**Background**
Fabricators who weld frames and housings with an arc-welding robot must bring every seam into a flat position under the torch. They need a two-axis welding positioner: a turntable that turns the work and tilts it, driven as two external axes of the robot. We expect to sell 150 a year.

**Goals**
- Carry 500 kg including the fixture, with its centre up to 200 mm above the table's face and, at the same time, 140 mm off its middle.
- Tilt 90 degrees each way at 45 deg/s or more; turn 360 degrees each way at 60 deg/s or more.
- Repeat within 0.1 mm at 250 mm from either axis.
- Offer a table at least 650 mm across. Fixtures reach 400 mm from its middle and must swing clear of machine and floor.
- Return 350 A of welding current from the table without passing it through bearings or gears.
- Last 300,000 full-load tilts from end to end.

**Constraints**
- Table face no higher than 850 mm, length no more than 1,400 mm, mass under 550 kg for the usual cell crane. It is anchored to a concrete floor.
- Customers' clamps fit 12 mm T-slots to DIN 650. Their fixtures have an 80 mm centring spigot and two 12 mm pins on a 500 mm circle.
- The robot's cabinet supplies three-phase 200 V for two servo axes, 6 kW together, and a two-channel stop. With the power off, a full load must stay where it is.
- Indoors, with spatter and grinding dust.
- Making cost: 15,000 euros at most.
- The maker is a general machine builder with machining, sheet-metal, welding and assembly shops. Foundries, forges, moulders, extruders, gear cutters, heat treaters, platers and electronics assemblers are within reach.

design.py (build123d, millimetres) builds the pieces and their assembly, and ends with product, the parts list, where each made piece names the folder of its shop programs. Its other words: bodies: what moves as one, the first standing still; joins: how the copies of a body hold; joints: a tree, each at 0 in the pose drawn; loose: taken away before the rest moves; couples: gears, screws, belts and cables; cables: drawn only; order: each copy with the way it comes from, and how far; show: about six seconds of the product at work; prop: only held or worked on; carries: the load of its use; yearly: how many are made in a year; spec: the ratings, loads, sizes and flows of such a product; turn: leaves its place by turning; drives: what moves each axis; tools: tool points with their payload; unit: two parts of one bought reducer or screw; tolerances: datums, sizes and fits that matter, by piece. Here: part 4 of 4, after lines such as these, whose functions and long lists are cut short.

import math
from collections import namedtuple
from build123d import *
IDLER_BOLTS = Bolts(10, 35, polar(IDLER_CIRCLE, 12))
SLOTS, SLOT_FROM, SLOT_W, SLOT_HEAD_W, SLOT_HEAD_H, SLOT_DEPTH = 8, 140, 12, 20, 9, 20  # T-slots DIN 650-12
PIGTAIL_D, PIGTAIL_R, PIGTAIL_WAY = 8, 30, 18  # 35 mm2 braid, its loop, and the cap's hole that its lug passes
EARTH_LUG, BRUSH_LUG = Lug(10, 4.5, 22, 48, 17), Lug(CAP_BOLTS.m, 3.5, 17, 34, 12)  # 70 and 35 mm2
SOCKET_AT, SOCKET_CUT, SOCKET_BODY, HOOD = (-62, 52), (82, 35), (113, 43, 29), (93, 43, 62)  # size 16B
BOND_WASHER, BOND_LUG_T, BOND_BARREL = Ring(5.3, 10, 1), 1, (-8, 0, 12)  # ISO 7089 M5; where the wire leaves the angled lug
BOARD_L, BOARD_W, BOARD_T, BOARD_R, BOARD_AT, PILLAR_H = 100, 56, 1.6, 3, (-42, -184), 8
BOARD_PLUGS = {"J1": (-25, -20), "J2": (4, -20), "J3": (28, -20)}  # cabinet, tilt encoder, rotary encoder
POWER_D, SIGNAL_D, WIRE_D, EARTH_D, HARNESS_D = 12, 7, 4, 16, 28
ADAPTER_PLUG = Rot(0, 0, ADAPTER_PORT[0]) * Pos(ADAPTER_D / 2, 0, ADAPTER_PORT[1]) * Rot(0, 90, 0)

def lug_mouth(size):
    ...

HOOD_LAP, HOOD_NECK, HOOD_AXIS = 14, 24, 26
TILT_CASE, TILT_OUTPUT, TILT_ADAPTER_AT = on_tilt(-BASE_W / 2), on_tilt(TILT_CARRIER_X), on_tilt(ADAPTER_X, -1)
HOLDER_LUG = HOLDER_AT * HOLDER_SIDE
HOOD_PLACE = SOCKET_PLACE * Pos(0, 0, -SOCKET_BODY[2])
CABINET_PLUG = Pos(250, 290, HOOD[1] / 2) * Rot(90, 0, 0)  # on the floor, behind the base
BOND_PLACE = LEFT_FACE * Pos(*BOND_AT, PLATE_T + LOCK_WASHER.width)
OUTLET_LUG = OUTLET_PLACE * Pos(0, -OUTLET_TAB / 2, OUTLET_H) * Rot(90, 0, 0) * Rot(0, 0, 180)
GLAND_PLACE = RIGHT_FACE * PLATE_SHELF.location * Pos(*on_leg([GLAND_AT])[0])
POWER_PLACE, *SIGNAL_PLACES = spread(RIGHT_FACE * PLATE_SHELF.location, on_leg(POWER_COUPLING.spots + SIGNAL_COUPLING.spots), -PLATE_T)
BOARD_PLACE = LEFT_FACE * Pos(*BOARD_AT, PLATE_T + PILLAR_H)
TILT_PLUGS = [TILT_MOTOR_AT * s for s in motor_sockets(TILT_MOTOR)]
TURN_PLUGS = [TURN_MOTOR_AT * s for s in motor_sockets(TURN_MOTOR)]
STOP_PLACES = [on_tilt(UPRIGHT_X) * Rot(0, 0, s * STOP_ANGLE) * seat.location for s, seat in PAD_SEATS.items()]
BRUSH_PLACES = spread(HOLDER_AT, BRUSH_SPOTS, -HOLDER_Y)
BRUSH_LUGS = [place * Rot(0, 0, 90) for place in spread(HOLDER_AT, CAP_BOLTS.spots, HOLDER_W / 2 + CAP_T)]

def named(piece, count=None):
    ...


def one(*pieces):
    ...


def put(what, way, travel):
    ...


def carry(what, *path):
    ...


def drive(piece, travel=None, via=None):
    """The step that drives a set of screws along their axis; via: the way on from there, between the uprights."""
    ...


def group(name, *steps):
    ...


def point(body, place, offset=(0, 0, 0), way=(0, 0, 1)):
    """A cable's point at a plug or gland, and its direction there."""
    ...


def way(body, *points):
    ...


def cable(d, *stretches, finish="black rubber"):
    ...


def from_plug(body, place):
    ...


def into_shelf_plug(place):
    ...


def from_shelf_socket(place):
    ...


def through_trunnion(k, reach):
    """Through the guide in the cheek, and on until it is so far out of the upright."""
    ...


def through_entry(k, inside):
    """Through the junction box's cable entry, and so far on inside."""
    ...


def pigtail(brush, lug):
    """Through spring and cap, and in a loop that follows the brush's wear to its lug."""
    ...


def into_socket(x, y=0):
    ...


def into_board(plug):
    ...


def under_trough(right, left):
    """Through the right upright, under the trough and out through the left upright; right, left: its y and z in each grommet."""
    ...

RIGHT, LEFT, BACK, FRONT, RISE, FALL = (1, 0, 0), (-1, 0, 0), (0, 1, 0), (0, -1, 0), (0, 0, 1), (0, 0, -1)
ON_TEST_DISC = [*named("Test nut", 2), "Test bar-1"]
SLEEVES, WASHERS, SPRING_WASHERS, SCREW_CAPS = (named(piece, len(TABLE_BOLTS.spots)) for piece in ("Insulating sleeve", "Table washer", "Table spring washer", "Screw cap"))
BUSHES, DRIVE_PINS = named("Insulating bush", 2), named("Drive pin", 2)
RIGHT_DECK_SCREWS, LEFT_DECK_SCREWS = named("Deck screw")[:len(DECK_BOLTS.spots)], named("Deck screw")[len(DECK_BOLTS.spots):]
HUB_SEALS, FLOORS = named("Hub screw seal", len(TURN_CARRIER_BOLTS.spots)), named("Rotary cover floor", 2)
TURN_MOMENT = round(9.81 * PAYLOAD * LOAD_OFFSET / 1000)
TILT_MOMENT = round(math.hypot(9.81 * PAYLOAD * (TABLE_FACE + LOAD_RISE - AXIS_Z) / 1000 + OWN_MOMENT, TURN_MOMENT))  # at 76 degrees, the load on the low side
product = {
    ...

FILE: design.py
    # The amplifiers and their fuses stand in the robot's cabinet; its two-channel stop circuit opens their contactors and the brake relays.
    # Rail                 source                 load and current                           cable
    # 3 x 200 V, tilt      amplifier of axis 7    tilt motor, 21 A rated, limited to 27 A    4 x 2.5 mm2, harness socket to plug
    # 3 x 200 V, rotary    amplifier of axis 8    rotary motor, 10 A rated, limited to 20 A  4 x 2.5 mm2 through the base, then from the shelf's plug through the trunnion
    # 24 V                 two brake relays       brakes, 1.3 A and 0.9 A, shut without it   2 x 0.75 mm2 each, beside the power cables
    # 5 V                  the amplifiers         encoders, 0.15 A each, RS-485              3 pairs each, from J2 and J3 of the board; J1 to the socket
    # 3.6 V                cell on the board      the encoders' turn counters, 60 uA each    the third pair of each encoder cable
    # Protective earth     cabinet                base, and each motor by its fourth core    4 mm2 to the bond screw; the cradle through its motor, the covers through bare spots under their screws
    # Welding return       welding source         350 A: table, collector, two brushes       35 mm2 pigtails to the holder, 70 mm2 to the welding socket
    # The four leads in the trunnion are torsion cable for 180 degrees a metre, and are gripped only at their ends.
    "cables": [
        cable(POWER_D, from_plug("cradle", TURN_PLUGS[0]),
              way("cradle", (114, 20, 368, RIGHT), (160, 16, 390, (1, -0.1, 1.2)), (215, -4, 466, (1, -0.25, 1.2))), through_trunnion(0, 26),
              way("base", (413, -12, 526, RISE), (431, -44, 563, (0.56, -1, 0)), (449, -76, 526, FALL)), into_shelf_plug(POWER_PLACE)),
        cable(SIGNAL_D, from_plug("cradle", TURN_PLUGS[1]),
              way("cradle", (114, 20, 339, RIGHT), (160, 14, 364, (1, -0.15, 1.3)), (222, -10, 450, (1, -0.2, 1.2))), through_trunnion(1, 26),
              way("base", (436, -14, 472, RIGHT), (460, -14, 496, RISE), (460, -38, 520, FRONT), (458, -62, 496, (-0.2, 0, -1))), into_shelf_plug(SIGNAL_PLACES[0])),
        cable(SIGNAL_D, from_plug("cradle", TURN_PLUGS[2]),
              way("cradle", (114, 20, 312, (1, 0, -0.3)), (148, 20, 250, (0.2, 0, -1)), (186, 18, 205, RIGHT), (220, 12, 255, RISE), (214, 4, 410, RISE)), through_trunnion(2, 30),
              into_shelf_plug(SIGNAL_PLACES[1])),
        cable(EARTH_D, [point("cradle", HOLDER_LUG, lug_mouth(EARTH_LUG), FRONT)],
              way("cradle", (100, 54, 300, (1, 0, -0.2)), (150, 50, 292, RIGHT), (206, 38, 346, RISE), (205, 24, 424, RISE)), through_trunnion(3, 12),
              way("base", (414, 42, 439, (0, 0.7, -1))), [point("base", GLAND_PLACE, (0, 0, z), FALL) for z in (24, -8)], [point("base", OUTLET_LUG, lug_mouth(EARTH_LUG), BACK)]),
        cable(POWER_D, from_shelf_socket(POWER_PLACE), way("base", (383, -65, 286, (-1, 0.2, 0))), under_trough((-62, 286), (-110, 298)), through_entry(0, 92), into_socket(-28, 8)),
        cable(SIGNAL_D, from_shelf_socket(SIGNAL_PLACES[0]), way("base", (388, -45, 292, (-1, -0.2, -0.05))), under_trough((-48, 290), (-98, 289)), through_entry(1, 68), into_socket(12, 8)),
        cable(SIGNAL_D, from_shelf_socket(SIGNAL_PLACES[1]), way("base", (392, -22, 292, (-1, -0.6, -0.1))), under_trough((-37, 290), (-89, 278)), through_entry(2, 37), into_board("J3")),
        cable(POWER_D, from_plug("base", TILT_PLUGS[0]), way("base", (-580, -100, 332, (1, 0, -0.1)), (-454, -102, 309, RIGHT)), through_entry(3, 92), into_socket(-28, -10)),
        cable(SIGNAL_D, from_plug("base", TILT_PLUGS[1]), way("base", (-610, -112, 324, (1, 0, -0.25)), (-456, -104, 292, RIGHT)), through_entry(4, 68), into_socket(12, -10)),
        cable(SIGNAL_D, from_plug("base", TILT_PLUGS[2]), way("base", (-645, -122, 314, (1, 0, -0.35)), (-456, -104, 276, RIGHT)), through_entry(5, 44), into_board("J2")),
        cable(WIRE_D, [point("base", BOARD_PLACE, (*BOARD_PLUGS["J1"], BOARD_T + 8))], way("base", (-390, 67, 276, LEFT)), into_socket(-5, -1)),
        cable(WIRE_D, [point("base", BOND_PLACE, BOND_BARREL)], into_socket(-38, -1), finish="#9ab820 plastic"),
        *[cable(PIGTAIL_D, pigtail(brush, lug), finish="#d8d2c0 rubber") for brush, lug in zip(BRUSH_PLACES, BRUSH_LUGS)],
        cable(HARNESS_D, [point("base", HOOD_PLACE, (HOOD[0] / 2 + HOOD_NECK, 0, -HOOD_AXIS), RIGHT)],
              way("base", (-410, -118, 105, (0.15, -0.6, -1)), (-345, -208, 32, (1, -0.55, -0.1)), (-235, -246, 29.5, (1, -0.2, 0)), (68, -268, 14, (1, -0.1, 0)), (310, -294, 14, RIGHT),
                  (430, -150, 14, BACK), (420, 188, 14, BACK)), [point("base", CABINET_PLUG, (HOOD[0] / 2 + HOOD_NECK, 0, -HOOD_AXIS), LEFT)], finish="#3c3e42 rubber"),
    ],
    "order": [
        {"put": one("Bottom plate")},
        put(one("Left upright", "Right upright"), RISE, 30), put(named("Stop block", 2), LEFT, 30),
        put(["Web-2"], BACK, 120), put(one("Trough"), FRONT, 460), put(["Web-1"], FRONT, 120),
        put(named("Lifting tab", 2), RISE, 30), put(["Tab seam-1", "Tab seam-3"], FALL, 10), put(["Tab seam-2", "Tab seam-4"], RISE, 10),
        put(named("Eye bolt", 2), RISE, 30), put(["Grommet-1"], LEFT, 30), put(["Grommet-2"], RIGHT, 30),
        *[put([f"Stop pad-{k + 1}"], Plane(stop).z_dir, 30) for k, stop in enumerate(STOP_PLACES)],
        *[put(named("Stop pad screw")[2 * k:2 * k + 2], Plane(stop).z_dir, 40) for k, stop in enumerate(STOP_PLACES)],

        group("tilt reducer", {"put": one("Tilt reducer case", "Tilt reducer carrier")}, put(["Tilt case O-ring-1"], RIGHT, 20), put(["Tilt case O-ring-2"], LEFT, 55)),
        group("tilt output", {"put": one("Tilt flange")}, put(one("Flange O-ring", "Face O-ring"), LEFT, 15), put(one("Grease plug"), RIGHT, 15)),
        group("tilt adapter", {"put": one("Tilt motor adapter")}, put(one("Input seal"), RIGHT, 105), put(["Grease plug-2"], list(Plane(TILT_ADAPTER_AT * ADAPTER_PLUG).z_dir), 15)),
        group("tilt servo", {"put": one("Tilt motor", "Tilt motor shaft")}, put(one("Tilt key"), FRONT, 20), put(one("Tilt input gear"), RIGHT, 80),
              put(one("Input screw seal"), RIGHT, 40), drive("Input gear screw", 95)),
        carry(one("Tilt housing"), (30, 0, 0), (0, 0, 400)), drive("Tilt housing screw", 45, (0, 0, 400)), put(one("Output seal"), RIGHT, 20),
        put(["@tilt reducer"], LEFT, 40), put(["@tilt adapter"], LEFT, 75), drive("Tilt case screw", 170),
        carry(["@tilt output"], (35, 0, 0), (0, 0, 400)), drive("Tilt carrier screw", 90),
        put(["@tilt servo"], LEFT, 165), drive("Tilt motor screw"),

        carry(one("Idler housing"), (-45, 0, 0), (0, 0, 400)), put(named("Idler washer", len(IDLER_BOLTS.spots)), LEFT, 10), drive("Idler housing screw"), put(named("Idler pin", 2), LEFT, 40),

        group("left cheek", {"put": one("Left cheek")}, put(["Ledge-1"], RIGHT, 20), put(["Rib-1", "Rib-2"], FALL, 20), put(["Rib seam-1"], FALL, 40), put(["Ledge seam-1"], RISE, 60),
              put(["Dowel-1", "Dowel-2"], RISE, 30)),
        group("right cheek", {"put": one("Right cheek")}, put(["Ledge-2"], LEFT, 20), put(["Rib-3", "Rib-4"], FALL, 20), put(["Rib seam-2"], FALL, 40), put(["Ledge seam-2"], RISE, 60),
              put(one("Stop arm"), RIGHT, 20), put(["Dowel-3", "Dowel-4"], RISE, 30)),
        carry(["@left cheek"], (15, 0, 0), (0, 0, 350)), drive("Left cheek screw"),

        group("centre shaft", {"put": one("Rotary centre shaft")}, put(one("Centre wheel"), FALL, 40), drive("Wheel screw"), put(one("Centre bearing inner ring", "Centre bearing outer ring"), FALL, 20)),
        group("rotary reducer", {"put": one("Rotary reducer case", "Rotary reducer carrier")}, put(["Rotary case O-ring-1"], RISE, 15), put(["Rotary case O-ring-2"], FALL, 70),
              put(["@centre shaft"], FALL, 40)),
        group("gear case", {"put": one("Gear case")}, put(["Tube seal-1", "Grease plug-3"], FALL, 15), put(["Grease plug-4"], BACK, 40)),
        group("rotary adapter", {"put": one("Rotary motor adapter")}, put(one("Adapter O-ring"), RISE, 12), put(one("Pinion seal"), FALL, 25)),
        group("rotary servo", {"put": one("Rotary motor", "Rotary motor shaft")}, put(one("Rotary key"), BACK, 20), put(one("Pinion"), RISE, 55),
              put(one("Pinion screw seal"), RISE, 15), drive("Pinion screw", 60)),
        group("hub", {"put": one("Hub")}, put(one("Hub O-ring"), FALL, 12), put(BUSHES, RISE, 30)),
        group("bore tube", {"put": one("Bore tube")}, put(one("Tube O-ring"), FALL, 155)),
        group("table", {"put": one("Table")}, put(DRIVE_PINS, FALL, 25), put(one("Collector"), FALL, 20), drive("Collector screw", 40)),
        group("brush holder", {"put": one("Brush holder")}, put(one("Holder insulator"), RISE, 10), put(["Insulator washer-1", "Insulator washer-2"], RISE, 15), drive("Holder screw", 35)),
        group("rotary unit", {"put": one("Deck")}, put(one("Rotary ring"), RISE, 15), drive("Ring screw", 35), put(["Output seal-2"], RISE, 15),
              put(["@rotary reducer"], FALL, 45), put(["@gear case"], FALL, 80), drive("Gear case screw", 125),
              put(["@hub"], RISE, 30), put(HUB_SEALS, RISE, 50), drive("Hub screw", 100), put(["@bore tube"], RISE, 205), drive("Tube screw", 60),
              put(["@rotary adapter"], FALL, 20), drive("Rotary adapter screw", 70), put(["@rotary servo"], FALL, 100), drive("Rotary motor screw"),
              put(["@brush holder"], FALL, 20), put(["Insulator washer-3", "Insulator washer-4"], FALL, 10), drive("Insulator screw"),
              put(["@right cheek"], FALL, 30), put(RIGHT_DECK_SCREWS, FALL, 45)),
        # The motor's brake holds the left ledge level. The unit lands on its two dowels, and hangs in the crane until the trunnion is in.
        put(["@rotary unit"], RISE, 460), carry(LEFT_DECK_SCREWS, (0, 0, -70), (0, -300, 0)),
        group("trunnion", {"put": one("Trunnion")}, put(one("Idler bearing inner ring", "Idler bearing outer ring"), RIGHT, 55), put(one("Circlip"), RIGHT, 15)),
        put(["@trunnion"], RIGHT, 100), drive("Right cheek screw"), put(one("Cable guide"), LEFT, 30),
        put(one("Insulating disc"), RISE, 15), put(["@table"], RISE, 330),
        put(SLEEVES, RISE, 35), put(WASHERS, RISE, 25), put(SPRING_WASHERS, RISE, 20), drive("Table screw", 55), put(SCREW_CAPS, RISE, 15),
        put(["Power plug-2", "Signal plug-3", "Signal plug-4"], BACK, 20), put(one("Earth lug"), RIGHT, 10), drive("Holder lug screw"),
        put(named("Brush", 2), BACK, 75), put(named("Brush spring", 2), BACK, 35), put(one("Brush cap"), BACK, 10), put(named("Brush lug", 2), BACK, 10), drive("Brush cap screw"),
        group("front cover", {"put": one("Rotary cover front")}, put(FLOORS[:1], FALL, 10), put(one("Cover strap"), BACK, 50), put(named("Strap screw")[:2], FALL, 15)),
        group("rear cover", {"put": one("Rotary cover rear")}, put(FLOORS[1:], FALL, 10), put(one("Edge trim"), FRONT, 90)),
        put(["@front cover"], FRONT, 400), put(named("Rotary cover screw")[:2], FALL, 20),
        put(["@rear cover"], BACK, 400), put(named("Rotary cover screw")[2:] + named("Strap screw")[2:], FALL, 20),
        put(one("Guard sheet"), RISE, 10), put(named("Guard screw", SLOTS), RISE, 15),

        group("junction box", {"put": one("Connector plate")}, put(one("Box wall"), LEFT, 90), put(one("Box frame"), LEFT, 10), put(one("Harness socket"), FALL, 25), drive("Socket screw"),
              put(named("Pillar", 4), LEFT, 90), put(one("Encoder board"), LEFT, 90), drive("Board screw", 80)),
        carry(["@junction box"], (-5, 0, 0), (0, 0, -100), (-100, 0, 0)), drive("Connector plate screw", 100),
        put(one("Earth lock washer"), LEFT, 90), put(one("Bond lug"), LEFT, 90), put(one("Bond washer"), LEFT, 90), drive("Bond screw", 100),
        group("earth plate", {"put": one("Earth plate")}, put(one("Welding socket"), FALL, 65), put(one("Socket nut"), RISE, 50)),
        put(["@earth plate"], RIGHT, 100), drive("Earth plate screw"),
        # All leads come made up. Their ends pass trunnion, grommets and cut-outs, and the split entry and gland close round them afterwards.
        put(one("Power socket") + named("Signal socket", 2), FALL, 30), put(one("Power socket nut") + named("Signal socket nut", 2), RISE, 25),
        put(one("Power lead plug") + named("Signal lead plug", 2), RISE, 20), put(["Earth lug-2"], RIGHT, 20), drive("Socket lug screw"), put(one("Welding gland"), RISE, 15),
        put(["Power plug-1", "Signal plug-1", "Signal plug-2"], FALL, 20), put(one("Cable entry"), FRONT, 20), drive("Cable entry screw"),
        put(one("Box gasket"), LEFT, 10), put(one("Box lid"), LEFT, 10), drive("Box lid screw"),
        group("tilt cover", {"put": one("Tilt cover shell")}, put(one("Tilt cover end"), LEFT, 410), put(one("Tilt cover rim"), RIGHT, 10)),
        group("idler cover", {"put": one("Idler cover shell")}, put(one("Idler cover end"), RIGHT, 140), put(one("Idler cover rim"), LEFT, 10)),
        put(["@tilt cover"], LEFT, 400), drive("Tilt cover screw"), put(["@idler cover"], RIGHT, 100), drive("Idler cover screw"),
        put(["Harness plug-1"], FALL, 25), put(["Harness plug-2"], BACK, 50),
        put(one("Test disc"), RISE, 20), put(ON_TEST_DISC, RISE, 20),
    ],
    "show": [{"move": {"tilt": 45}, "seconds": 1}, {"move": {"turn": 135}, "seconds": 2, "steady": True}, {"move": {"tilt": 90, "turn": 180}, "seconds": 1},
             {"move": {"tilt": -45, "turn": 45}, "seconds": 2.8}, {"move": {"tilt": 0, "turn": 0}, "seconds": 1}],
    "spec": {"grams": 495000, "volts": 200, "watts": 6000,
             "loads": [{"joint": "tilt", "newton_metres": TILT_MOMENT}, {"joint": "turn", "newton_metres": TURN_MOMENT}]},
}
